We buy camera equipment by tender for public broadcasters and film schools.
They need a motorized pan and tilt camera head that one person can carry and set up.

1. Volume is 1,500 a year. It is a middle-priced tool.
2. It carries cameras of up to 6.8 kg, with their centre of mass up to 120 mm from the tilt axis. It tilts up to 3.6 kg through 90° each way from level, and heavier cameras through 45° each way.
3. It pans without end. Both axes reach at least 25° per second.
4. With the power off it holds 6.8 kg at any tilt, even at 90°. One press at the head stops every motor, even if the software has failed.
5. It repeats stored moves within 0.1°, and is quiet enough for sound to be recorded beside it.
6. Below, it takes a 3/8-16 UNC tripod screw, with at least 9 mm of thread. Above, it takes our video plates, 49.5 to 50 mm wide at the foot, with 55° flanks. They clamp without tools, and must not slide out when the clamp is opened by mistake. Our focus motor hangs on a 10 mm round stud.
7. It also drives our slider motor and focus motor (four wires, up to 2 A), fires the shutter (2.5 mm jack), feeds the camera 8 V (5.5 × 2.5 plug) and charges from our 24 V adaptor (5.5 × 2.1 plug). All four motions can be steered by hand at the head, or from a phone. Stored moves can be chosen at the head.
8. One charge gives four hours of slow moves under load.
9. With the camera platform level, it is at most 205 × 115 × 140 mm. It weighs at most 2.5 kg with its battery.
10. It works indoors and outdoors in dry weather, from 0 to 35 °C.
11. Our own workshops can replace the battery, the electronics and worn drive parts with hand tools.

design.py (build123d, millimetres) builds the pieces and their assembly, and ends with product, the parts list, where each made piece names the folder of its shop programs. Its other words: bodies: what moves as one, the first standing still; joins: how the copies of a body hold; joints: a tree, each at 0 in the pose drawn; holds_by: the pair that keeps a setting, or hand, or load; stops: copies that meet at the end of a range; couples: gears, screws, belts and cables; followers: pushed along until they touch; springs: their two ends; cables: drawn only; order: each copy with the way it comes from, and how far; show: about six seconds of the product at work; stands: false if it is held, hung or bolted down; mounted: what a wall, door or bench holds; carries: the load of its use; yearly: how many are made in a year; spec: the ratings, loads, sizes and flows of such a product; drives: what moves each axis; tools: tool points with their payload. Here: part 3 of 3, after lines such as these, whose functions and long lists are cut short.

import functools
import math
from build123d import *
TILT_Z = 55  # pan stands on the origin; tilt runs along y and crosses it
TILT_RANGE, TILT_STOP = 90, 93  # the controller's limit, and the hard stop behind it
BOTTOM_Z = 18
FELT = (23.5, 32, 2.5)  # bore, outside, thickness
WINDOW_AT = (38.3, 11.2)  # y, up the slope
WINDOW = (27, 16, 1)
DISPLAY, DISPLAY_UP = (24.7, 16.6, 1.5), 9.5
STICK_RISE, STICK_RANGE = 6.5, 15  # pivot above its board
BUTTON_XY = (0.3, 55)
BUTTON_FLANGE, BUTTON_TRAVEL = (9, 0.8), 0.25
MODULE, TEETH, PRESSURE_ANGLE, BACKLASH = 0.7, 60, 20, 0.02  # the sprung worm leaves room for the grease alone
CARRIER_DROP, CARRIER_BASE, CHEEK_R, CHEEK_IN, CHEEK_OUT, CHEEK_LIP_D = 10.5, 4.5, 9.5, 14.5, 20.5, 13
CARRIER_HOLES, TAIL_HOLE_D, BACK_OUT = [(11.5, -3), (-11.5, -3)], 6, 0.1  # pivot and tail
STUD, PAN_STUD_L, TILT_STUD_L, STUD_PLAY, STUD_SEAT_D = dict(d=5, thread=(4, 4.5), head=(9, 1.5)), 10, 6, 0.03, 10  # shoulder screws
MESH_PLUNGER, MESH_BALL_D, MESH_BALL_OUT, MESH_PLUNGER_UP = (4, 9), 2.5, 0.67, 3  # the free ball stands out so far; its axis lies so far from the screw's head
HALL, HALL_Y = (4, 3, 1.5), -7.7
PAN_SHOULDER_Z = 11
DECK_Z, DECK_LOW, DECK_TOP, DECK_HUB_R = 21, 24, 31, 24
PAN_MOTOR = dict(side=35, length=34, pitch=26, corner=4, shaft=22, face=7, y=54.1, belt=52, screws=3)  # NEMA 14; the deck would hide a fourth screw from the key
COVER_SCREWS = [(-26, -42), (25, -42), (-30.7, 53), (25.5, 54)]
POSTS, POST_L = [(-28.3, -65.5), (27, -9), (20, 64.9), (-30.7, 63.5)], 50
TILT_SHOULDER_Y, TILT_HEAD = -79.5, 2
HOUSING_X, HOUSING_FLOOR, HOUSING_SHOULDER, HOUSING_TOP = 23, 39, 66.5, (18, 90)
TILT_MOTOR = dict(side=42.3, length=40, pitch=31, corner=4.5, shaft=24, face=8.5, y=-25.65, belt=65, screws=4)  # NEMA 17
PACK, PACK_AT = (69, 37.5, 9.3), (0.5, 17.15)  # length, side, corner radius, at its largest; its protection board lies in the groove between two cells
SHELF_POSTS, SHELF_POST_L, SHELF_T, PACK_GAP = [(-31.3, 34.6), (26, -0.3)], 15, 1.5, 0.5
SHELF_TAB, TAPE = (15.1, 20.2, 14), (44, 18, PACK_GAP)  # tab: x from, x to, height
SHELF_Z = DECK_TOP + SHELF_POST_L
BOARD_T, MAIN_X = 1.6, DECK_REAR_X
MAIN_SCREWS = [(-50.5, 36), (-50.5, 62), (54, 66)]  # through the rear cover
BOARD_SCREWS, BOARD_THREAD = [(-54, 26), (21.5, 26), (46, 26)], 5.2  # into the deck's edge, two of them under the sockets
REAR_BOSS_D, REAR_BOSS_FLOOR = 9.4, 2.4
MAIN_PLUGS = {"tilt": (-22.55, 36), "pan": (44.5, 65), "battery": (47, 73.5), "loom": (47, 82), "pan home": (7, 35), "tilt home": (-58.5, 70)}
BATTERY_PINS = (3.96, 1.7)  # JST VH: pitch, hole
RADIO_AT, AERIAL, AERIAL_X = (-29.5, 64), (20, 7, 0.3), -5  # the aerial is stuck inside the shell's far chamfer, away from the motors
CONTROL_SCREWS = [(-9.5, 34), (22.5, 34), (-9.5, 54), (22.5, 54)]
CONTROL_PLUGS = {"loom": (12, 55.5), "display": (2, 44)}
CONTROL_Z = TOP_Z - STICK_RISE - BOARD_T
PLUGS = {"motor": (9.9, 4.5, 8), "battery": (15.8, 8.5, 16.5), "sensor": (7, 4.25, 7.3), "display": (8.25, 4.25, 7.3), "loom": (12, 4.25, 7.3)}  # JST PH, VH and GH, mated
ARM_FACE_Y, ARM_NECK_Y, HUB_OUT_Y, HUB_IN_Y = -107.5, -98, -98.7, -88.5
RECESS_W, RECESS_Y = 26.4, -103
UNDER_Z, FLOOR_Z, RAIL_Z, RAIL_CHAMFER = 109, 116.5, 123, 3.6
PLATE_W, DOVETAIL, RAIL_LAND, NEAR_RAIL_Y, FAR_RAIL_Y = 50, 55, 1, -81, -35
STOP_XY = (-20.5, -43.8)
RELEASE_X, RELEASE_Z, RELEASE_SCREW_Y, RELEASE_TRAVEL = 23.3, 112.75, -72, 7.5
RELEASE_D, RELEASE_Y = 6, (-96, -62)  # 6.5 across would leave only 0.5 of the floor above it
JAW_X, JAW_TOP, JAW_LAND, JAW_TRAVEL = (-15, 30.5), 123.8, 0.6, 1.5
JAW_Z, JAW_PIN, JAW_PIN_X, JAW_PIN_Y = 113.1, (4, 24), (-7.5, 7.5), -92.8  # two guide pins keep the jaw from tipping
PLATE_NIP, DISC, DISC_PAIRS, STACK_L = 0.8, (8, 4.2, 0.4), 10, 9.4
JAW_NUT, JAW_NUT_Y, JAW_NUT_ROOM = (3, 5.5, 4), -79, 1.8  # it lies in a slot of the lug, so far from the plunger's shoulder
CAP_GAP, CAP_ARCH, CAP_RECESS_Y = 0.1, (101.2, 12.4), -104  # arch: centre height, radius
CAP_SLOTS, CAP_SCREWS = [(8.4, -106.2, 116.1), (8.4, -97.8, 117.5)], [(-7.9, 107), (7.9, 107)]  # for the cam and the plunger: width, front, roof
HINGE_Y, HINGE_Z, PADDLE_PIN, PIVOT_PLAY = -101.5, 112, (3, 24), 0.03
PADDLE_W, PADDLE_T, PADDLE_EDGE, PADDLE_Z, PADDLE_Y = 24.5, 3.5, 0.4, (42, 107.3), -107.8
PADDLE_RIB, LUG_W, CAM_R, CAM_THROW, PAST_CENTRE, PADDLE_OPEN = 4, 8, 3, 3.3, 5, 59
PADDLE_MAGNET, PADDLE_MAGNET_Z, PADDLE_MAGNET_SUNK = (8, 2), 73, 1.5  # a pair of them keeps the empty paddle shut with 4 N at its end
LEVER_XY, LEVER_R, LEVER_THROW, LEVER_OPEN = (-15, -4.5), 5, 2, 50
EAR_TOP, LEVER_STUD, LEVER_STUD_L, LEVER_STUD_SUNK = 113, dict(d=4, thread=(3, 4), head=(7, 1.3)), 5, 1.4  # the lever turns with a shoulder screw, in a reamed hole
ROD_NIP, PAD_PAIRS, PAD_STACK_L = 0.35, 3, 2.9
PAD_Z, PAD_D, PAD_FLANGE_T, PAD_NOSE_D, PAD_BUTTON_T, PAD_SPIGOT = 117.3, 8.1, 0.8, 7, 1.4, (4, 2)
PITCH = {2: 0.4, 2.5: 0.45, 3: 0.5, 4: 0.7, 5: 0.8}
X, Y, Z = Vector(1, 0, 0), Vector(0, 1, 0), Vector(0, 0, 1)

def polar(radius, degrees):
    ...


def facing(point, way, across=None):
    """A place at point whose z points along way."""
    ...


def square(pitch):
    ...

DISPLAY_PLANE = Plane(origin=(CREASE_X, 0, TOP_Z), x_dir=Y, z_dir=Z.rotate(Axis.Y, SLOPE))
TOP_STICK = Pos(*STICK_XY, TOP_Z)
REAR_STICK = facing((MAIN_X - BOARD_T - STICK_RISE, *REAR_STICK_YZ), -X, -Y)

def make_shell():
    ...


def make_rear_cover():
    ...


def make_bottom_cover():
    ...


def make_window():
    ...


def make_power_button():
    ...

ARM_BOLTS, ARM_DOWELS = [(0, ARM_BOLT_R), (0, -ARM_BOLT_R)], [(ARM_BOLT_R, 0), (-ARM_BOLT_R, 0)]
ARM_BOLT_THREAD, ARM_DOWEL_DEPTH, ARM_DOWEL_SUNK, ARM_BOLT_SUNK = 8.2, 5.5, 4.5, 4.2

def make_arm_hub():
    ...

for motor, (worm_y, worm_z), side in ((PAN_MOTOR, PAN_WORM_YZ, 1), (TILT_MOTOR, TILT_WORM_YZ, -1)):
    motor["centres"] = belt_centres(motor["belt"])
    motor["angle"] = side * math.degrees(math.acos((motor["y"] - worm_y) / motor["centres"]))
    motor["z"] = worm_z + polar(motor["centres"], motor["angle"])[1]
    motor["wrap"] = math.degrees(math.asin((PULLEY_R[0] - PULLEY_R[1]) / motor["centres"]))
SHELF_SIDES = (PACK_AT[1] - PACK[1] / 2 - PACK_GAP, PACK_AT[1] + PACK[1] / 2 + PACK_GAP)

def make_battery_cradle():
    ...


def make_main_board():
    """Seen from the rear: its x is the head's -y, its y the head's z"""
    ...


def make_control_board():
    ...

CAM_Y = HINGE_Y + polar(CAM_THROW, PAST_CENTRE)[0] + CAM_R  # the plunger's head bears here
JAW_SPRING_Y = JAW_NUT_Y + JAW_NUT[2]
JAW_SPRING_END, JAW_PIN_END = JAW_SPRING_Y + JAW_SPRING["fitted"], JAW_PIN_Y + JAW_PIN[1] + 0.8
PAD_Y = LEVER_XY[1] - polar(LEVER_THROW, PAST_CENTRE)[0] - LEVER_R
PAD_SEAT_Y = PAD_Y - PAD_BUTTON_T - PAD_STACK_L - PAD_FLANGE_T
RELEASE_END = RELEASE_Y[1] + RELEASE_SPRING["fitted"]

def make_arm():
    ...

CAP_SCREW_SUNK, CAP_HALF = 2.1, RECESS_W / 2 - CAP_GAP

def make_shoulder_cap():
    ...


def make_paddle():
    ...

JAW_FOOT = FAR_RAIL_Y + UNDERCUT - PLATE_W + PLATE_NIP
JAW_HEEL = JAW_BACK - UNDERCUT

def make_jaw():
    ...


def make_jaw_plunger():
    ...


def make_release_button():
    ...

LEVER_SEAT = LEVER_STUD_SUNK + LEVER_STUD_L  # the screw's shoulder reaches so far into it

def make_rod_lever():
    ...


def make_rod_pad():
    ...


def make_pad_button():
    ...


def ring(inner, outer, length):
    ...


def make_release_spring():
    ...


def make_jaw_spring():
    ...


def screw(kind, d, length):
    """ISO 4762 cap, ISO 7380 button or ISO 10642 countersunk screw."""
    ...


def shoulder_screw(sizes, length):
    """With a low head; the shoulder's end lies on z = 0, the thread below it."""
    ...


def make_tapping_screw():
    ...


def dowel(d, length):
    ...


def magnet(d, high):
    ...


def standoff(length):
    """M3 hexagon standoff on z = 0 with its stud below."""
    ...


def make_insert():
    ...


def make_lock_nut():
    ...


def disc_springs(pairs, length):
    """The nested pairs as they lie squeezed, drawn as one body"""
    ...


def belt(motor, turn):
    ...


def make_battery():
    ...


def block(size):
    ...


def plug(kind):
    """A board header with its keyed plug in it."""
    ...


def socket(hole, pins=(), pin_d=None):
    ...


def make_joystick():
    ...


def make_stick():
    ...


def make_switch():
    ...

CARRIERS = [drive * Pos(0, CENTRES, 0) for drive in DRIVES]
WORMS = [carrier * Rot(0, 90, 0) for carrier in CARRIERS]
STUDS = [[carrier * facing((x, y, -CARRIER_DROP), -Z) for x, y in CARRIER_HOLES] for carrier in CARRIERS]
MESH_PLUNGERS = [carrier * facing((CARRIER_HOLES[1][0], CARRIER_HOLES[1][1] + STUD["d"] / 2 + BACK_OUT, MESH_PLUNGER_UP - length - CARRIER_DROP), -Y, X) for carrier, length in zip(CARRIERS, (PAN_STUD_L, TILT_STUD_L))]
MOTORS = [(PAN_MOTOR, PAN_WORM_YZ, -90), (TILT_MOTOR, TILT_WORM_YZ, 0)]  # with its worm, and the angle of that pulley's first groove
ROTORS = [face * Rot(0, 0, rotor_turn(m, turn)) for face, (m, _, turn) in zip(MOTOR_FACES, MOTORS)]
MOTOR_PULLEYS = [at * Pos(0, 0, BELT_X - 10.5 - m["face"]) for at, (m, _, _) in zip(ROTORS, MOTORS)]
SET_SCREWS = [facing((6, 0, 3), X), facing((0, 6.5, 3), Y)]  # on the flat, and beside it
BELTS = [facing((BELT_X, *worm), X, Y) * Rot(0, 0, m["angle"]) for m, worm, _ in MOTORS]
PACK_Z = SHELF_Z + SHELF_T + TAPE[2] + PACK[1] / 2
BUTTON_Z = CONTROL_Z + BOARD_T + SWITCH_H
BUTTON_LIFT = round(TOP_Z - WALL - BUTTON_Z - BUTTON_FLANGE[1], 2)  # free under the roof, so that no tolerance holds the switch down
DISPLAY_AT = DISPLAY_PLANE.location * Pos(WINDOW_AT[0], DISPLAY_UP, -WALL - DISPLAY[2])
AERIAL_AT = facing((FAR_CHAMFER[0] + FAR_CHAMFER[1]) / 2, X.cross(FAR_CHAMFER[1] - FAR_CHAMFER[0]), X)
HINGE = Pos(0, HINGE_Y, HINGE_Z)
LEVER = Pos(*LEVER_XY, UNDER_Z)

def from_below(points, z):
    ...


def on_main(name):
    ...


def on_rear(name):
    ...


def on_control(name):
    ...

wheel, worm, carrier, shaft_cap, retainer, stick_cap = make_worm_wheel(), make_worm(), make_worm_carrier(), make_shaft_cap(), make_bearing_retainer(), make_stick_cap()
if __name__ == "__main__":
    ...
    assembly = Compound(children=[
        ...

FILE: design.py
        BELTS[0] * belt(PAN_MOTOR, MOTORS[0][2]),  # Pan belt-1
        BELTS[1] * belt(TILT_MOTOR, MOTORS[1][2]),  # Tilt belt-1
        *[Pos(x, y, DECK_TOP) * standoff(SHELF_POST_L) for x, y in SHELF_POSTS],  # Cradle standoff
        Pos(0, 0, SHELF_Z) * make_battery_cradle(),  # Battery cradle-1
        *[Pos(x, y, SHELF_Z + SHELF_T) * screw("button", 3, 6) for x, y in SHELF_POSTS],  # Cradle screw
        Pos(0, PACK_AT[1], SHELF_Z + SHELF_T) * block(TAPE),  # Battery tape-1
        facing((-5, SHELF_SIDES[0], PACK_Z), Y, X) * block(TAPE),  # Battery tape-2
        Pos(*PACK_AT, PACK_Z) * make_battery(),  # Battery-1
        make_shell(),  # Shell-1
        *[at * make_insert() for at in from_below(POSTS, DECK_TOP + POST_L)],  # Insert
        *[facing((x, y, DECK_TOP + POST_L), -Z, Y) * standoff(POST_L) for x, y in POSTS],  # Shell post
        DISPLAY_PLANE.location * Pos(*WINDOW_AT, -WINDOW[2]) * make_window(),  # Window-1
        DISPLAY_AT * block(DISPLAY),  # Display-1
        AERIAL_AT * block(AERIAL),  # Aerial-1
        Pos(0, 0, CONTROL_Z) * make_control_board(),  # Control board-1
        *[at * make_tapping_screw() for at in from_below(CONTROL_SCREWS, CONTROL_Z)],  # Control board screw
        Pos(*BUTTON_XY, CONTROL_Z + BOARD_T) * make_switch(),  # Power switch-1
        Pos(*BUTTON_XY, BUTTON_Z - 1.9) * dowel(3, 1.9),  # Switch plunger-1
        Pos(*BUTTON_XY, BUTTON_Z) * make_power_button(),  # Power button-1
        *[at * make_joystick() for at in (TOP_STICK, REAR_STICK)],  # Joystick
        *[at * make_stick() for at in (TOP_STICK, REAR_STICK)],  # Stick
        *[at * stick_cap for at in (TOP_STICK, REAR_STICK)],  # Stick cap
        *[facing((-HOUSING_X, y, z), -X, Y) * standoff(-HOUSING_X - MAIN_X) for y, z in MAIN_SCREWS[:2]],  # Short standoff
        facing((PAN_MOTOR["face"], *MAIN_SCREWS[2]), -X, Y) * standoff(PAN_MOTOR["face"] - MAIN_X),  # Long standoff-1
        facing((MAIN_X, 0, 0), -X, -Y) * make_main_board(),  # Main board-1
        *[facing((MAIN_X - BOARD_T, y, z), -X) * screw("button", 3, 6) for y, z in BOARD_SCREWS],  # Board screw
        on_rear("charger") * socket(5.7, [(0, 0)], 2),  # Charger socket-1
        on_rear("camera") * socket(5.7, [(0, 0)], 2.5),  # Camera socket-1
        *[on_rear(name) * socket(6.4, square(2.4), 1) for name in ("slider", "focus")],  # Motor socket
        on_rear("shutter") * socket(2.6),  # Shutter socket-1
        *[on_main(name) * plug("motor") for name in ("pan", "tilt")],  # Motor plug
        *[on_main(name) * plug("sensor") for name in ("pan home", "tilt home")],  # Sensor plug
        on_main("battery") * plug("battery"),  # Battery plug-1
        *[at * plug("loom") for at in (on_main("loom"), on_control("loom"))],  # Loom plug
        on_control("display") * plug("display"),  # Display plug-1
        make_rear_cover(),  # Rear cover-1
        *[facing((MAIN_X - BOARD_T - REAR_BOSS_FLOOR, y, z), -X) * screw("cap", 3, 10) for y, z in MAIN_SCREWS],  # Rear screw
        make_bottom_cover(),  # Bottom cover-1
        *[at * screw("sunk", 3, 10) for at in from_below(COVER_SCREWS, BOTTOM_Z)],  # Bottom screw
        facing((0, HUB_IN_Y, TILT_Z), Y) * ring(*FELT),  # Felt ring-1
        facing((0, HUB_IN_Y, TILT_Z), Y, X) * make_arm_hub(),  # Arm hub-1
        *[facing((x, HUB_IN_Y - ARM_DOWEL_SUNK, TILT_Z + z), Y) * dowel(4, 16) for x, z in ARM_DOWELS],  # Arm dowel
        make_arm(),  # Arm-1
        *[facing((x, HUB_OUT_Y + ARM_BOLT_SUNK, TILT_Z + z), -Y) * screw("cap", 4, 20) for x, z in ARM_BOLTS],  # Arm screw
        make_shoulder_cap(),  # Shoulder cap-1
        *[facing((x, CAP_RECESS_Y + CAP_SCREW_SUNK, z), -Y) * screw("cap", 2, 12) for x, z in CAP_SCREWS],  # Cap screw
        HINGE * make_paddle(),  # Paddle-1
        HINGE * facing((CAP_HALF, 0, 0), -X) * dowel(*PADDLE_PIN),  # Paddle pin-1
        *[facing((0, y - side * PADDLE_MAGNET_SUNK, PADDLE_MAGNET_Z), Y * side) * magnet(*PADDLE_MAGNET) for y, side in ((PADDLE_Y + PADDLE_T, 1), (RECESS_Y, -1))],  # Paddle magnet
        make_jaw(),  # Jaw-1
        *[facing((x, JAW_PIN_Y, JAW_Z), Y) * dowel(*JAW_PIN) for x in JAW_PIN_X],  # Jaw pin
        facing((0, CAM_Y, JAW_Z), Y) * make_jaw_plunger(),  # Jaw plunger-1
        facing((0, JAW_HEEL, JAW_Z), -Y) * disc_springs(DISC_PAIRS, STACK_L),  # Disc springs-1
        facing((0, JAW_NUT_Y, JAW_Z), Y, Z) * make_lock_nut(),  # Jaw nut-1
        facing((0, JAW_SPRING_Y, JAW_Z), Y) * make_jaw_spring(),  # Jaw spring-1
        facing((RELEASE_X, RELEASE_Y[1], RELEASE_Z), -Y, X) * make_release_button(),  # Release button-1
        facing((RELEASE_X, RELEASE_Y[1], RELEASE_Z), Y) * make_release_spring(),  # Release spring-1
        *[Pos(x, y, z) * screw("cap", 3, 6) for x, y, z in ((*STOP_XY, FLOOR_Z), (RELEASE_X, RELEASE_SCREW_Y, FLOOR_Z + 0.1))],  # Stop screw
        LEVER * make_rod_lever(),  # Rod lever-1
        LEVER * facing((0, 0, LEVER_SEAT), -Z) * shoulder_screw(LEVER_STUD, LEVER_STUD_L),  # Lever screw-1
        facing((LEVER_XY[0], PAD_Y, PAD_Z), -Y) * make_pad_button(),  # Pad button-1
        facing((LEVER_XY[0], PAD_Y - PAD_BUTTON_T, PAD_Z), -Y) * disc_springs(PAD_PAIRS, PAD_STACK_L),  # Pad discs-1
        facing((LEVER_XY[0], PAD_SEAT_Y + PAD_FLANGE_T, PAD_Z), -Y) * make_rod_pad(),  # Rod pad-1
    ])


# ---------------------------------------------------------------- the product
def made(name, material, finish):
    return {name: {"folder": name.lower().replace(" ", "_"), "material": material, "finish": finish}}


def bought(name, sold_as, finish=None, material=None, grams=None, **more):
    entry = {"bought": sold_as, "finish": finish, "material": material, "grams": grams, **more}
    return {name: {key: value for key, value in entry.items() if value is not None}}


def thread(male, d, start, end, pitch=None):
    return {"male": male, "d": d, "pitch": pitch or PITCH[d], "from": list(start), "to": list(end)}


def bought_standoff(name, length):
    threads = [thread(True, 3, (0, 0, 0), (0, 0, -6)), thread(False, 3, (0, 0, length), (0, 0, length - 7))]
    return bought(name, f"brass spacing post M3 x {length}, with stud and tapped end", "brass", "brass", round(0.22 * length, 1), threads=threads)


def bought_shoulder_screw(name, sizes, length, grams):
    (d, long), (across, high) = sizes["thread"], sizes["head"]
    sold_as = f"precision shoulder screw {sizes['d']} x {length}, M{d} x {long}, low head {across} x {high}, hexagon socket"
    return bought(name, sold_as, "blackened steel", "alloy steel 12.9", grams, threads=[thread(True, d, (0, 0, -PITCH[d]), (0, 0, -long))])


def bought_stepper(name, motor, sold_as, grams):
    threads = [thread(False, 3, (x, y, 0), (x, y, -4.5)) for x, y in square(motor["pitch"])]
    return bought(f"{name} motor", sold_as, "black paint", "laminated steel", grams, threads=threads) | bought(f"{name} rotor", sold_as, "ground steel", "stainless steel 303", 6)


def each(name, *numbers):
    return [f"{name}-{n}" for n in numbers]


def span(name, first, last):
    return each(name, *range(first, last + 1))


def ones(*names):
    return [f"{name}-1" for name in names]


def put(copies, way, travel=20):
    return {"put": [copies] if isinstance(copies, str) else copies, "from": list(way), "travel": travel}


def group(name, first, *steps):
    return {"group": name, "steps": [{"put": [first]}, *steps]}


def wires(d, colours, pitch, *points):
    """Wires side by side; each point is its place, its direction, and the way in which the wires lie beside each other."""
    shifts = [(k - (len(colours) - 1) / 2) * pitch for k in range(len(colours))]
    return [{"d": d, "finish": f"{colour} plastic", "through": [["body", list(Vector(at) + across * shift), list(way)] for at, way, across in points]} for colour, shift in zip(colours, shifts)]


def lead(d, colour, *points):
    return wires(d, [colour], 0, *[(at, way, X) for at, way in points])


def plug_mouth(name, kind):
    return Vector(MAIN_X + PLUGS[kind][2], *MAIN_PLUGS[name])


ALUMINIUM, STAINLESS, COVER_PLASTIC = "aluminium 6061-T6", "stainless steel 303", "PC-ABS"
BLACK, GREY, SATIN = "#26262a anodised", "#94949a anodised", "#3a3838 plastic"
SOLDER_MASK = "green plastic"
JOYSTICK = "two-axis thumb joystick 2 x 10k, self-centring, for a board"
SWITCH = "tactile switch 6 x 6 x 3.1, surface-mount, 1.6 N, 12 V 50 mA"
THRUST_BEARING = "angular contact ball bearing 725 A, 5 x 16 x 5, 30 degrees, 660 N along its axis"  # two back to back on each worm
BALL_PLUNGER = "ball plunger M4 x 9, slot, steel, strong spring, 12 to 18 N"

PIECES = (
    made("Base", ALUMINIUM, BLACK) | made("Pan spindle", STAINLESS, "stainless steel") | made("Tilt shaft", STAINLESS, "stainless steel")
    | made("Bearing spacer", STAINLESS, "stainless steel") | made("Tilt spacer", STAINLESS, "stainless steel") | made("Shaft cap", STAINLESS, "stainless steel") | made("Bearing retainer", "stainless steel 304", "stainless steel")
    | made("Worm wheel", "phosphor bronze", "bronze") | made("Worm", "steel C45", "ground steel") | made("Worm carrier", ALUMINIUM, "aluminium")
    | made("Deck", ALUMINIUM, "aluminium") | made("Tilt housing", ALUMINIUM, "aluminium")
    | made("Pan motor plate", ALUMINIUM, "aluminium") | made("Tilt motor plate", ALUMINIUM, "aluminium") | made("Battery cradle", "aluminium 5052-H32", "aluminium")
    | made("Shell", COVER_PLASTIC, SATIN) | made("Rear cover", COVER_PLASTIC, SATIN) | made("Bottom cover", COVER_PLASTIC, SATIN) | made("Window", "acrylic", "clear")
    | made("Stick cap", ALUMINIUM, GREY) | made("Power button", "acetal (POM)", "black plastic")
    | made("Main board", "FR4", SOLDER_MASK) | made("Control board", "FR4", SOLDER_MASK)
    | made("Arm hub", ALUMINIUM, BLACK) | made("Arm", ALUMINIUM, BLACK) | made("Shoulder cap", ALUMINIUM, BLACK)
    | made("Paddle", "aluminium 7075-T6", GREY) | made("Rod lever", ALUMINIUM, GREY) | made("Release button", ALUMINIUM, GREY)
    | made("Jaw", STAINLESS, "stainless steel") | made("Jaw plunger", STAINLESS, "stainless steel") | made("Rod pad", "brass C360", "brass") | made("Pad button", STAINLESS, "stainless steel")
    | made("Jaw spring", "spring steel", "steel") | made("Release spring", "spring steel", "steel")
    | bought("Large bearing inner", "BEARING 6804") | bought("Large bearing outer", "BEARING 6804")
    | bought("Small bearing inner", "BEARING 6803") | bought("Small bearing outer", "BEARING 6803")
    | bought("Worm bearing inner", THRUST_BEARING, "ground steel", "bearing steel 100Cr6", 1.5) | bought("Worm bearing outer", THRUST_BEARING, "ground steel", "bearing steel 100Cr6", 3)
    | bought("Wave washer", "wave spring washer for bearing 6000, 25.6 x 21.4 x 0.3, 40 N", "bright steel", "spring steel", 0.4, flexible=True)
    | bought("Key", "parallel key DIN6885 A 5 x 5 x 10, steel C45", "steel", "steel C45", 1.8)
    | bought("Shaft screw", "ISO10642 M4x12") | bought("Stop pin", "ISO2338 4x6") | bought("Board screw", "ISO7380 M3x6")
    | bought("Home magnet", "bonded ring magnet 40 x 24 x 1, two poles on its face", "black plastic", "bonded ferrite", 3)
    | bought_shoulder_screw("Pan carrier screw", STUD, PAN_STUD_L, 2.6) | bought_shoulder_screw("Tilt carrier screw", STUD, TILT_STUD_L, 2) | bought_shoulder_screw("Lever screw", LEVER_STUD, LEVER_STUD_L, 1)
    | bought("Mesh plunger", BALL_PLUNGER, "blackened steel", "mild steel", 0.6, threads=[thread(True, MESH_PLUNGER[0], (0, 0, -MESH_PLUNGER[1]), (0, 0, 0))]) | bought("Mesh ball", BALL_PLUNGER, "hardened steel", "hardened steel", 0.06)
    | bought("Worm nut", "ISO4035 M5") | bought("Paddle magnet", "MAGNET 8x2") | bought("Insert", "INSERT M3x6")
    | bought("Housing dowel", "ISO2338 4x10") | bought("Arm dowel", "ISO2338 4x16") | bought("Paddle pin", "ISO2338 3x24")
    | bought("Base screw", "ISO10642 M4x8") | bought("Retainer screw", "ISO10642 M2.5x6") | bought("Housing screw", "ISO4762 M4x12")
    | bought("Pan plate screw", "ISO10642 M3x8")
    | bought("Deck screw", "ISO10642 M3x16") | bought("Motor screw", "ISO7380 M3x10") | bought("Pulley set screw", "ISO4026 M3x4")
    | bought("Cradle screw", "ISO7380 M3x6") | bought("Control board screw", "TAPPING 2.2x6.5") | bought("Rear screw", "ISO4762 M3x10", "blackened steel")
    | bought("Bottom screw", "ISO10642 M3x10", "blackened steel") | bought("Arm screw", "ISO4762 M4x20", "blackened steel") | bought("Cap screw", "ISO4762 M2x12", "blackened steel")
    | bought("Jaw pin", "ISO2338 4x24") | bought("Jaw nut", "ISO10511 M3")
    | bought("Pad discs", "6 disc springs DIN 2093 A, 8 x 4.2 x 0.4, 210 N, in three nested pairs", "blackened steel", "spring steel 51CrV4", 0.7)
    | bought("Disc springs", "20 disc springs DIN 2093 A, 8 x 4.2 x 0.4, 210 N, in ten nested pairs", "blackened steel", "spring steel 51CrV4", 2.2)
    | bought("Stop screw", "ISO4762 M3x6", "stainless steel")
    | bought_standoff("Cradle standoff", SHELF_POST_L) | bought_standoff("Shell post", POST_L) | bought_standoff("Short standoff", -HOUSING_X - MAIN_X) | bought_standoff("Long standoff", PAN_MOTOR["face"] - MAIN_X)
    | bought_stepper("Pan", PAN_MOTOR, "NEMA stepper motor 14, 35 x 34, D shaft 5, 0.18 N m, 1.5 A, 1.9 ohm, 2.8 mH", 165)
    | bought_stepper("Tilt", TILT_MOTOR, "NEMA stepper motor 17, 42 x 40, D shaft 5, 0.42 N m, 1.7 A", 274)
    | bought("Motor pulley", "timing pulley GT2, 16 teeth, bore 5", "aluminium", "aluminium", 3, threads=[thread(False, 3, (6.5, 0, 3), (2.5, 0, 3)), thread(False, 3, (0, 6.5, 3), (0, 2.5, 3))])
    | bought("Worm pulley", "timing pulley GT2, 30 teeth, without hub, bored to order: D bore 5", "aluminium", "aluminium", 6)
    | bought("Pan belt", "timing belt GT2, 6 wide, endless, 104 long, 52 teeth", "black rubber", "rubber", 0.8, flexible=True)
    | bought("Tilt belt", "timing belt GT2, 6 wide, endless, 130 long, 65 teeth", "black rubber", "rubber", 1, flexible=True)
    | bought("Battery", "lithium-ion battery pack 4S 18650, 14.4 V 3.35 Ah, 6.5 A, with protection circuit, balancing and two thermistors", "blue plastic", "lithium cells", 200)
    | bought("Battery tape", "double-sided foam tape 44 x 18 x 0.5", "black rubber", "foam", 0.2)
    | bought("Felt ring", "felt ring 23.5 x 32 x 3", "black felt", "felt", 0.3)  # drawn as it is squeezed, by a sixth
    | bought("Home sensor", "Hall latch 3.3 V 3 mA with three-core lead", "black plastic", "epoxy", 0.2)
    | bought("Aerial", "self-adhesive flexible aerial 2.4 GHz, 20 x 7, with a coaxial lead and U.FL plug", "black plastic", "polyimide", 0.1)
    | bought("Display", "OLED display 0.96 inch, 128 x 64, I2C, 3.3 V 20 mA, with a strip of double-sided tape 24 x 3 x 0.1 on its face", "#85859a plastic", "glass", 2)
    | bought("Joystick", JOYSTICK, "black plastic", "PA6", 3) | bought("Stick", JOYSTICK, "steel", "steel", 2)
    | bought("Power switch", SWITCH, "black plastic", "PA6", 0.2) | bought("Switch plunger", SWITCH, "black plastic", "PA6", 0.02)
    | bought("Charger socket", "DC socket 5.5 x 2.1, upright for a board, 24 V 3 A", "black plastic", "PBT", 1.5)
    | bought("Camera socket", "DC socket 5.5 x 2.5, upright for a board, 24 V 3 A", "black plastic", "PBT", 1.5)  # the charger's plug doesn't go on its thicker pin
    | bought("Motor socket", "round push-in socket, 8 across, four poles, upright for a board, 30 V 2 A", "nickel", "brass", 2.5)
    | bought("Shutter socket", "jack socket 2.5 mm, three poles, upright for a board", "black plastic", "PBT", 1)
    | bought("Motor plug", "JST PH header and keyed plug, 4 poles, 2 A", "white plastic", "PA6", 0.4)
    | bought("Battery plug", "JST VH header and keyed plug, 4 poles, 10 A", "white plastic", "PA6", 2)
    | bought("Sensor plug", "JST GH header and keyed plug, 3 poles, 1 A", "white plastic", "PA6", 0.2)
    | bought("Display plug", "JST GH header and keyed plug, 4 poles, 1 A", "white plastic", "PA6", 0.2)
    | bought("Loom plug", "JST GH header and keyed plug, 7 poles, 1 A", "white plastic", "PA6", 0.3)
)


def on_shaft(n):
    """What turns with a main shaft; 1 is pan, 2 is tilt."""
    return [f"{name}-{n}" for name in ("Large bearing inner", "Small bearing inner", "Key", "Worm wheel", "Home magnet", "Shaft cap", "Shaft screw")]


def on_carrier(name, n):
    return [f"Worm carrier-{n}", f"Home sensor-{n}", *span("Worm bearing outer", 2 * n - 1, 2 * n), *each(f"{name} carrier screw", 1, 2)]


def on_worm(n):
    return [f"Worm-{n}", f"Worm pulley-{n}", *span("Worm bearing inner", 2 * n - 1, 2 * n), *span("Worm nut", 2 * n - 1, 2 * n)]


MAIN_BOARD_PLUGS = [*each("Motor plug", 1, 2), *each("Sensor plug", 1, 2), *ones("Battery plug", "Loom plug")]
MAIN_BOARD_SOCKETS = [*ones("Charger socket", "Camera socket", "Shutter socket"), *each("Motor socket", 1, 2)]
BODY = [
    *ones("Deck", "Tilt housing", "Pan motor plate", "Tilt motor plate", "Pan motor", "Tilt motor", "Pan belt", "Tilt belt", "Battery cradle", "Battery", "Shell", "Window", "Aerial",
          "Display", "Control board", "Power switch", "Long standoff", "Main board", "Display plug", "Rear cover", "Bottom cover", "Felt ring"),
    *[copy for name in ("Large bearing outer", "Small bearing outer", "Wave washer", "Bearing retainer", "Housing dowel", "Mesh plunger",
                        "Pan plate screw", "Cradle standoff", "Cradle screw", "Battery tape", "Joystick", "Short standoff") for copy in each(name, 1, 2)],
    *[copy for name in ("Housing screw", "Insert", "Shell post", "Control board screw", "Bottom screw") for copy in span(name, 1, 4)],
    *span("Retainer screw", 1, 8), *span("Motor screw", 1, 7), *span("Deck screw", 1, 6), *span("Rear screw", 1, 3), *span("Board screw", 1, 3), *MAIN_BOARD_PLUGS, *MAIN_BOARD_SOCKETS, "Loom plug-2",
]
PAD_TRAVEL = round(polar(LEVER_THROW, PAST_CENTRE)[0] - polar(LEVER_THROW, LEVER_OPEN - PAST_CENTRE)[0], 2)
CARRIER_SWING = round(math.degrees(BACK_OUT / math.dist(*CARRIER_HOLES)), 2)


def bearing(name, n):
    return [f"{name} bearing inner-{n}", f"{name} bearing outer-{n}"]


def worm_unit(name, n, open_side):
    return group(name, f"Worm carrier-{n}", put(f"Home sensor-{n}", open_side), put(bearing("Worm", 2 * n - 1), -X), put(f"Worm-{n}", X, 60), put(bearing("Worm", 2 * n), X),
                 put(f"Worm pulley-{n}", X), put(f"Worm nut-{2 * n - 1}", -X), put(f"Worm nut-{2 * n}", X))


def motor_unit(name, n, *screws):
    return group(f"{name} motor".lower(), f"{name} motor plate-1", put(ones(f"{name} motor", f"{name} rotor"), -X, 30), put(span("Motor screw", *screws), X), put(f"Motor pulley-{n}", X),
                 *[put(f"Pulley set screw-{k}", (MOTOR_PULLEYS[n - 1] * place).z_axis.direction, 8) for k, place in enumerate(SET_SCREWS, 2 * n - 1)])


def mesh_plunger(n, way):
    return put([f"Mesh plunger-{n}", f"Mesh ball-{n}"], way, 12)


# Worms and wheels are greased and run in. Each ball plunger is screwed in until its body meets the carrier's tail, and an eighth of a turn back.
ORDER = [
    {"put": ["Deck-1"]},
    put(bearing("Large", 1), -Z), put("Bearing retainer-1", -Z), put(span("Retainer screw", 1, 4), -Z),
    put("Pan spindle-1", -Z, 45), put("Bearing spacer-1", Z, 35), put("Wave washer-1", Z, 25), put(bearing("Small", 1), Z, 25), put("Key-1", X, 10),
    group("pan wheel", "Worm wheel-1", put("Home magnet-1", -Z, 5)), put("@pan wheel", Z), put("Shaft cap-1", Z), put("Shaft screw-1", Z),
    worm_unit("pan worm", 1, Z), {"put": ["@pan worm"], "path": [[0, 7, 0], [0, 0, 30]]}, put(each("Pan carrier screw", 1, 2), -Z), mesh_plunger(1, Y),
    group("tilt wheel", "Worm wheel-2", put("Home magnet-2", Y, 5), put("Stop pin-1", -Y, 10)),

    group("tilt shaft", "Tilt shaft-1", put(bearing("Large", 2), Y, 40), put("Key-2", X, 10)),
    worm_unit("tilt worm", 2, -Y),
    group("tilt unit", "Tilt housing-1", {"put": ["@tilt wheel"], "path": [[0, 1.6, 0], [0, 0, 60]]}, put("@tilt shaft", -Y, 45), put("Bearing retainer-2", -Y),
          put(span("Retainer screw", 5, 8), -Y), put("Tilt spacer-1", Y, 25), put("Wave washer-2", Y), put(bearing("Small", 2), Y), put("Shaft cap-2", Y), put("Shaft screw-2", Y),
          put("@tilt worm", Z, 30), put(each("Tilt carrier screw", 1, 2), Y), mesh_plunger(2, Z)),
    put(each("Housing dowel", 1, 2), Z), put("@tilt unit", Z, 30), put(span("Housing screw", 1, 4), -Z),
    motor_unit("Pan", 1, 1, 3), put("@pan motor", Z, 40), put(each("Pan plate screw", 1, 2), -Z), {"put": ["Pan belt-1"], "in_place": "threaded"},
    put(each("Cradle standoff", 1, 2), Z), put("Battery cradle-1", Z, 50), put(each("Cradle screw", 1, 2), Z),
    motor_unit("Tilt", 2, 4, 7), put("@tilt motor", Z, 70), put(each("Deck screw", 1, 2), -Z), {"put": ["Tilt belt-1"], "in_place": "threaded"},
    put("Battery tape-1", Z), put("Battery tape-2", Y, 10), put("Battery-1", Z, 50),
    put([*each("Short standoff", 1, 2), "Long standoff-1"], -X),
    group("control board", "Control board-1", put(["Joystick-1", "Stick-1"], Z), put(ones("Power switch", "Switch plunger"), Z), put(["Loom plug-2", "Display plug-1"], -Z), put("Stick cap-1", Z)),
    group("shell", "Shell-1", put(span("Insert", 1, 4), -Z, 70), put("Window-1", DISPLAY_PLANE.z_dir, 10), {"put": ["Display-1"], "path": [list(DISPLAY_PLANE.z_dir * -2), [0, 0, -80]]},
          {"put": ["Aerial-1"], "path": [list(AERIAL_AT.z_axis.direction * 2), [0, 0, -70]]}, put("Power button-1", -Z, 75), put("@control board", -Z, 90), put(span("Control board screw", 1, 4), -Z, 70), put(span("Shell post", 1, 4), -Z, 65)),
    put("@shell", Z, 75), put(span("Deck screw", 3, 6), -Z),
    group("main board", "Main board-1", put(MAIN_BOARD_PLUGS, X), put(MAIN_BOARD_SOCKETS, -X), put(["Joystick-2", "Stick-2"], -X), put("Stick cap-2", -X)),
    put("@main board", -X, 30), put(span("Board screw", 1, 3), -X), put("Rear cover-1", -X, 35), put(span("Rear screw", 1, 3), -X),
    put("Bottom cover-1", -Z, 40), put(span("Bottom screw", 1, 4), -Z), put("Base-1", -Z), put(span("Base screw", 1, 4), -Z),
    group("paddle lever", "Paddle-1", put("Paddle magnet-1", Y, 5)),
    group("paddle", "Shoulder cap-1", put("@paddle lever", -Z, 20), put("Paddle pin-1", X, 30)),
    group("plunger", "Jaw plunger-1", put("Disc springs-1", Y)),
    group("pad button", "Pad button-1", put("Pad discs-1", -Y, 5)),
    group("arm", "Arm-1", put(each("Arm dowel", 1, 2), Y), put("Arm hub-1", Y), put("Felt ring-1", Y), put("Paddle magnet-2", -Y, 10),
          put("Jaw spring-1", -Y, 45), {"put": ["Jaw-1"], "path": [[0, 2.38, 0], [0, 0, 20]]}, put(each("Jaw pin", 1, 2), -Y, 40), put("Jaw nut-1", -Z, 10), put("@plunger", -Y, 35),
          put("Release spring-1", -Y, 45), put("Release button-1", -Y, 40), put(each("Stop screw", 1, 2), Z),
          put("Rod pad-1", Y), put("@pad button", Y), put("Rod lever-1", Z), put("Lever screw-1", -Z)),
    put("@arm", -Y, 100), put(each("Arm screw", 1, 2), -Y, 30), put("@paddle", -Y, 30), put(each("Cap screw", 1, 2), -Y),
]

TILT_LEADS = Vector(TILT_MOTOR["face"] - TILT_MOTOR["length"] + 4.5, MAIN_PLUGS["tilt"][0], TILT_MOTOR["z"] - TILT_MOTOR["side"] / 2)
PAN_LEADS = Vector(PAN_MOTOR["face"] - PAN_MOTOR["length"] + 6.5, MAIN_PLUGS["pan"][0], PAN_MOTOR["z"] + PAN_MOTOR["side"] / 2)
PACK_LEADS = Vector(-8.4, PACK_AT[1] + PACK[1] / 2, MAIN_PLUGS["battery"][1])
RADIO_LEAD, AERIAL_LEAD = Vector(MAIN_X - BOARD_T - 3.8, RADIO_AT[0] - 6, RADIO_AT[1] + 7), (AERIAL_AT * Pos(0, 0, AERIAL[2])).position
HALL_LEADS = [(at * Pos(-HALL[0] / 2, HALL_Y, CARRIER_BASE - CARRIER_DROP + HALL[2] / 2)).position for at in CARRIERS]
DISPLAY_LEAD = (DISPLAY_AT * Pos(CONTROL_PLUGS["display"][1] - WINDOW_AT[0], 0, 0)).position
LOOM_END, DISPLAY_END = (Vector(*CONTROL_PLUGS[name], CONTROL_Z - PLUGS[name][2]) for name in ("loom", "display"))
PHASES = ["black", "green", "red", "blue"]

product = {
    "name": "Pan and tilt camera head",
    "yearly": 1500,
    "pieces": PIECES,
    "bodies": {
        "base": [*ones("Base", "Pan spindle", "Bearing spacer"), *span("Base screw", 1, 4), *on_shaft(1)],
        "body": BODY,
        "arm": [*ones("Tilt shaft", "Tilt spacer", "Stop pin", "Arm hub", "Arm", "Shoulder cap", "Paddle pin", "Stop screw", "Jaw spring", "Release spring"), "Paddle magnet-2", *on_shaft(2),
                *each("Arm dowel", 1, 2), *each("Arm screw", 1, 2), *each("Cap screw", 1, 2)],
        "pan carrier": on_carrier("Pan", 1),
        "tilt carrier": on_carrier("Tilt", 2),
        "pan ball": ["Mesh ball-1"],
        "tilt ball": ["Mesh ball-2"],
        "pan worm": on_worm(1),
        "tilt worm": on_worm(2),
        "pan rotor": ["Pan rotor-1", "Motor pulley-1", *each("Pulley set screw", 1, 2)],
        "tilt rotor": ["Tilt rotor-1", "Motor pulley-2", *each("Pulley set screw", 3, 4)],
        "paddle": ones("Paddle", "Paddle magnet"),
        "jaw": [*ones("Jaw", "Jaw plunger", "Disc springs", "Jaw nut"), *each("Jaw pin", 1, 2)],
        "release": ["Release button-1", "Stop screw-2"],
        "rod lever": ones("Rod lever", "Lever screw"),
        "rod pad": ones("Rod pad", "Pad discs", "Pad button"),
        "top stick": ones("Stick", "Stick cap"),
        "rear stick": ["Stick-2", "Stick cap-2"],
        "power button": ones("Power button", "Switch plunger"),  # the button only rests on the plunger, and lifts alone
    },
    "joins": [
        *[[f"Home magnet-{n}", f"Worm wheel-{n}", "glue"] for n in (1, 2)],
        *[[f"Home sensor-{n}", f"Worm carrier-{n}", "glue"] for n in (1, 2)],  # a spare carrier comes with its sensor
        *[[f"Stick cap-{n}", f"Stick-{n}", "glue"] for n in (1, 2)],
        *[[f"Housing dowel-{n}", "Deck-1", "press"] for n in (1, 2)],
        *[[f"Arm dowel-{n}", "Arm-1", "press"] for n in (1, 2)],
        *[[insert, "Shell-1", "press"] for insert in span("Insert", 1, 4)],  # knurled, and melted in with a hot punch
        ["Paddle pin-1", "Shoulder cap-1", "press"], ["Stop pin-1", "Worm wheel-2", "press"],
        ["Paddle magnet-1", "Paddle-1", "glue"], ["Paddle magnet-2", "Arm-1", "glue"], ["Aerial-1", "Shell-1", "glue"],
        ["Window-1", "Shell-1", "glue"], ["Display-1", "Shell-1", "glue"], ["Felt ring-1", "Shell-1", "glue"],  # the display by its tape, which peels off
        *[[tape, other, "glue"] for tape in each("Battery tape", 1, 2) for other in ones("Battery cradle", "Battery")],
        *[[pin, "Jaw-1", "glue"] for pin in each("Jaw pin", 1, 2)],
        # Threads that turn, shake or are set have thread lock, which a key undoes
        ["Lever screw-1", "Rod lever-1", "glue"], ["Stop screw-2", "Release button-1", "glue"], ["Shaft screw-1", "Pan spindle-1", "glue"], ["Shaft screw-2", "Tilt shaft-1", "glue"],
        ["Mesh plunger-1", "Deck-1", "glue"], ["Mesh plunger-2", "Tilt housing-1", "glue"],
        *[[stud, f"Worm carrier-{n}", "glue"] for n, name in ((1, "Pan"), (2, "Tilt")) for stud in each(f"{name} carrier screw", 1, 2)],
        *[[f"{part}-{k}", f"{host}-{(k + 1) // 2}", "glue"] for part, host in (("Worm nut", "Worm"), ("Pulley set screw", "Motor pulley")) for k in range(1, 5)],
        *[[part, "Main board-1", "solder"] for part in (*MAIN_BOARD_PLUGS, *MAIN_BOARD_SOCKETS, "Joystick-2")],
        *[[part, "Control board-1", "solder"] for part in ("Joystick-1", "Power switch-1", "Loom plug-2", "Display plug-1")],
    ],
    "joints": [
        {"name": "pan", "type": "hinge", "on": "base", "moves": "body", "at": [0, 0, PAN_SHOULDER_Z], "axis": [0, 0, 1]},
        {"name": "tilt", "type": "hinge", "on": "body", "moves": "arm", "at": [0, TILT_SHOULDER_Y, TILT_Z], "axis": [0, 1, 0], "range": [-TILT_STOP, TILT_STOP]},
        *[{"name": name, "type": "hinge", "on": "body", "moves": name, "at": list(studs[0].position), "axis": list(studs[0].z_axis.direction), "range": [0, CARRIER_SWING],
           "holds_by": [f"Mesh ball-{n}", f"{name.capitalize()} screw-2"]} for n, name, studs in zip((1, 2), ("pan carrier", "tilt carrier"), STUDS)],
        *[{"name": name, "type": "slide", "on": "body", "moves": name, "at": list(at.position), "axis": list(at.z_axis.direction), "range": [-BACK_OUT, MESH_BALL_OUT - BACK_OUT]}
          for name, at in zip(("pan ball", "tilt ball"), MESH_PLUNGERS)],
        *[{"name": name, "type": "hinge", "on": on, "moves": name, "at": list(at.position), "axis": [1, 0, 0]}
          for name, on, at in zip(("pan worm", "tilt worm", "pan rotor", "tilt rotor"), ("pan carrier", "tilt carrier", "body", "body"), WORMS + ROTORS)],
        {"name": "paddle", "type": "hinge", "on": "arm", "moves": "paddle", "at": list(HINGE.position), "axis": [-1, 0, 0], "range": [0, PADDLE_OPEN], "holds_by": ["Jaw plunger-1", "Paddle-1"]},
        {"name": "jaw", "type": "slide", "on": "arm", "moves": "jaw", "at": [0, JAW_FOOT, JAW_Z], "axis": [0, 1, 0], "range": [-JAW_TRAVEL, 0]},
        {"name": "release", "type": "slide", "on": "arm", "moves": "release", "at": [RELEASE_X, RELEASE_SCREW_Y, RELEASE_Z], "axis": [0, 1, 0], "range": [0, RELEASE_TRAVEL]},
        {"name": "rod lever", "type": "hinge", "on": "arm", "moves": "rod lever", "at": list(LEVER.position), "axis": [0, 0, 1], "range": [0, LEVER_OPEN], "holds_by": ["Pad button-1", "Rod lever-1"]},
        {"name": "rod pad", "type": "slide", "on": "arm", "moves": "rod pad", "at": [LEVER_XY[0], PAD_Y, PAD_Z], "axis": [0, 1, 0], "range": [0, PAD_TRAVEL]},
        # each stick is a gimbal of two hinges, and doesn't turn about itself
        *[{"name": name, "type": "ball", "on": "body", "moves": name, "at": list(at.position), "axis": list(at.z_axis.direction), "holds_by": [f"Joystick-{n}", f"Stick-{n}"],
           "range": [-STICK_RANGE, STICK_RANGE]} for n, name, at in ((1, "top stick", TOP_STICK), (2, "rear stick", REAR_STICK))],
        {"name": "power button", "type": "slide", "on": "body", "moves": "power button", "at": [*BUTTON_XY, BUTTON_Z], "axis": [0, 0, -1], "range": [-BUTTON_LIFT, BUTTON_TRAVEL], "holds_by": ["Power switch-1", "Switch plunger-1"]},
    ],
    "stops": [
        *[{"joint": "tilt", "at": at, "between": ["Stop pin-1", "Tilt housing-1"]} for at in (-TILT_STOP, TILT_STOP)],
        *[{"joint": f"{name} carrier".lower(), "at": CARRIER_SWING, "between": [f"{name} carrier screw-2", f"Mesh plunger-{n}"]} for n, name in ((1, "Pan"), (2, "Tilt"))],
        {"joint": "rod pad", "at": 0, "between": ["Rod pad-1", "Arm-1"]},
        {"joint": "paddle", "at": 0, "between": ["Paddle-1", "Arm-1"]}, {"joint": "paddle", "at": PADDLE_OPEN, "between": ["Paddle-1", "Shoulder cap-1"]},
        {"joint": "jaw", "at": -JAW_TRAVEL, "between": ["Jaw-1", "Arm-1"]},
        {"joint": "release", "at": 0, "between": ["Stop screw-2", "Arm-1"]}, {"joint": "release", "at": RELEASE_TRAVEL, "between": ["Stop screw-2", "Arm-1"]},
        {"joint": "rod lever", "at": 0, "between": ["Rod lever-1", "Arm-1"]}, {"joint": "rod lever", "at": LEVER_OPEN, "between": ["Rod lever-1", "Arm-1"]},
        {"joint": "power button", "at": -BUTTON_LIFT, "between": ["Power button-1", "Shell-1"]}, {"joint": "power button", "at": BUTTON_TRAVEL, "between": ["Switch plunger-1", "Power switch-1"]},
    ],
    "couples": [
        {"follows": "pan worm", "drive": "pan", "ratio": -TEETH, "between": ["Worm-1", "Worm wheel-1"]},
        {"follows": "tilt worm", "drive": "tilt", "ratio": -TEETH, "between": ["Worm-2", "Worm wheel-2"]},
        {"follows": "pan rotor", "drive": "pan worm", "between": ["Motor pulley-1", "Worm pulley-1"], "belt": "Pan belt-1"},
        {"follows": "tilt rotor", "drive": "tilt worm", "between": ["Motor pulley-2", "Worm pulley-2"], "belt": "Tilt belt-1"},
    ],
    "followers": [
        {"joint": "jaw", "between": ["Jaw plunger-1", "Paddle-1"], "toward": -1}, {"joint": "rod pad", "between": ["Pad button-1", "Rod lever-1"], "toward": 1},
        *[{"joint": f"{name} ball".lower(), "between": [f"Mesh ball-{n}", f"{name} carrier screw-2"], "toward": 1} for n, name in ((1, "Pan"), (2, "Tilt"))],
    ],
    "springs": [
        {"copy": "Jaw spring-1", "from": ["jaw", [0, JAW_SPRING_Y, JAW_Z]], "to": ["arm", [0, JAW_SPRING_END, JAW_Z]]},
        {"copy": "Release spring-1", "from": ["release", [RELEASE_X, RELEASE_Y[1], RELEASE_Z]], "to": ["arm", [RELEASE_X, RELEASE_END, RELEASE_Z]]},
    ],
    # Rails, all on the main board:
    #   VBAT  14.4 V (12 to 16.8), from the pack by the red and black wires, through a 6.3 A fuse and a transistor switch; 4.5 A at most, with four motors and a camera on an empty pack.
    #         A 24 V adaptor charges the pack at 1 A through a step-down charger, whether the head is on or off. The charger ends the charge by itself, and breaks it off under 0 and over 40 C
    #         by the yellow wire's thermistor; the white wire's goes to the processor.
    #   +3V3  3.3 V, 2 A step-down converter from VBAT: processor and radio, drivers' logic, Hall latches, joysticks, display.
    #   +8V   8 V, 2 A step-down converter from VBAT to the camera's power socket.
    # Pan motor, up to 1.5 A a phase, and tilt motor, up to 1.7 A: a 2 A chopper driver each, on VBAT, by four wires to its 2 A plug. Two more drivers feed the slider's and the focus motor's sockets.
    # The drivers set the current by the load, report a stall over their bus, and give none at rest, where the worms hold. At the rated torques pan takes 1 A and tilt 1.08 A: with drivers and logic
    # that is 10 W, and the inside runs about 22 K over the air. The heat leaves through deck, shafts, covers and vents; the processor slows the moves from 50 C at the cells, and stops them at 58.
    # Home sensors: processor inputs, each by its three-core lead. Rear joystick: on the main board. Top joystick and power button: on the control board, by the seven-core loom,
    # which also carries the display's bus; the display hangs on the control board by its own lead. Shutter socket: a transistor. Aerial: on the radio's coaxial lead.
    # The power button works without the processor: a push-button controller turns VBAT on, any press sets a latch that holds all four drivers off, and a press of two seconds turns VBAT off.
    # All that is electric rides in the body, so no wire crosses a joint. The leads are longer than drawn, so that the boards come out with them plugged in, and are tacked to the frame
    "cables": [
        *wires(1.2, PHASES, 1.3, (TILT_LEADS, -Z, Y), (TILT_LEADS + (3.9, 0, -3.9), X, Y), (plug_mouth("tilt", "motor") + (8.8, 0, 3.8), -Z, Y), (plug_mouth("tilt", "motor") + (5, 0, 0), -X, Y), (plug_mouth("tilt", "motor"), -X, Y)),
        *wires(1.2, PHASES, 1.3, (PAN_LEADS, Z, Y), (plug_mouth("pan", "motor") + (1.5, 0, 0), -X, Y), (plug_mouth("pan", "motor"), -X, Y)),
        *wires(1.6, ["red", "yellow", "white", "black"], BATTERY_PINS[0], (PACK_LEADS, Y, X), (plug_mouth("battery", "battery"), -X, Y)),
        *lead(1.1, "black", (RADIO_LEAD, Z), (RADIO_LEAD + (3, 25, 10), Y), (RADIO_LEAD + (3, 50, 10), Y), (RADIO_LEAD + (0, 70, 10), Y), (RADIO_LEAD + (0, 90, 10), Y), (AERIAL_LEAD + (-25, -1.5, -5), X), (AERIAL_LEAD + (-8, -0.6, 0), X)),
        *lead(1, "grey", (HALL_LEADS[0], -X), (HALL_LEADS[0] + (-6, 0, 0), -X), (HALL_LEADS[0] + (-13, -4.5, -0.5), Vector(-1, -0.5, 0)), (HALL_LEADS[0] + (-21, -7, 2), Vector(-1, -0.7, 0.8)), (plug_mouth("pan home", "sensor"), -X)),
        *lead(1, "grey", (HALL_LEADS[1], -X), (HALL_LEADS[1] + (-4, 0, 0), -X), (HALL_LEADS[1] + (-12, 0, -3.3), -X), (plug_mouth("tilt home", "sensor"), -X)),
        *lead(2.4, "black", (plug_mouth("loom", "loom"), X), (LOOM_END + (-24, 0, 0), X), (LOOM_END + (-8, 0, -8), X), (LOOM_END, Z)),
        *lead(1, "orange", (DISPLAY_LEAD, -DISPLAY_PLANE.z_dir), (DISPLAY_LEAD + (-1, 0, -7), Vector(0.5, 0, -1)), (DISPLAY_END + (-4, 0, -4), X), (DISPLAY_END, Z)),
    ],
    "order": ORDER,
    "drives": [  # peak: half of each motor's holding torque at its full current, times 112.5, at 40 % efficiency
        {"joint": "pan", "by": ["Pan motor-1", "Pan rotor-1"], "rated": 2.7, "peak": 4, "speed": 32, "brake": False},
        {"joint": "tilt", "by": ["Tilt motor-1", "Tilt rotor-1"], "rated": 6, "peak": 9, "speed": 32, "brake": False},
    ],
    # the controller tilts up to 3.6 kg through TILT_RANGE each way (4.2 N m at 120 from the axis), and a heavier camera through half of it (5.7 N m)
    "tools": [{"on": "Arm-1", "at": [0, (NEAR_RAIL_Y + FAR_RAIL_Y) / 2, FLOOR_Z], "payload_kg": 6.8}],
    "carries": [{"on": ["Arm-1"], "newtons": 67}],
    "stands": False,
    "mounted": ["Base-1", "Pan spindle-1"],  # on a tripod or a slider's carriage
    "show": [
        {"move": {"paddle": PADDLE_OPEN}, "seconds": 0.5},
        {"move": {"paddle": 0}, "seconds": 0.5},
        {"move": {"pan": -45, "tilt": 45, "top stick.tilt": STICK_RANGE}, "seconds": 1.5},
        {"move": {"pan": 45, "tilt": -50, "top stick.tilt": -STICK_RANGE}, "seconds": 3},
        {"move": {"pan": 0, "tilt": 0, "top stick.tilt": 0}, "seconds": 1.6},
    ],
    "spec": {"size": [101, 177, 127], "grams": 2200, "volts": 14.4, "mates": [["Pan spindle-1", "3/8-16"]], "loads": [{"joint": "tilt", "newton_metres": 8.1}]},  # to be held: 6.8 kg, 120 from the axis, at 90 degrees
}
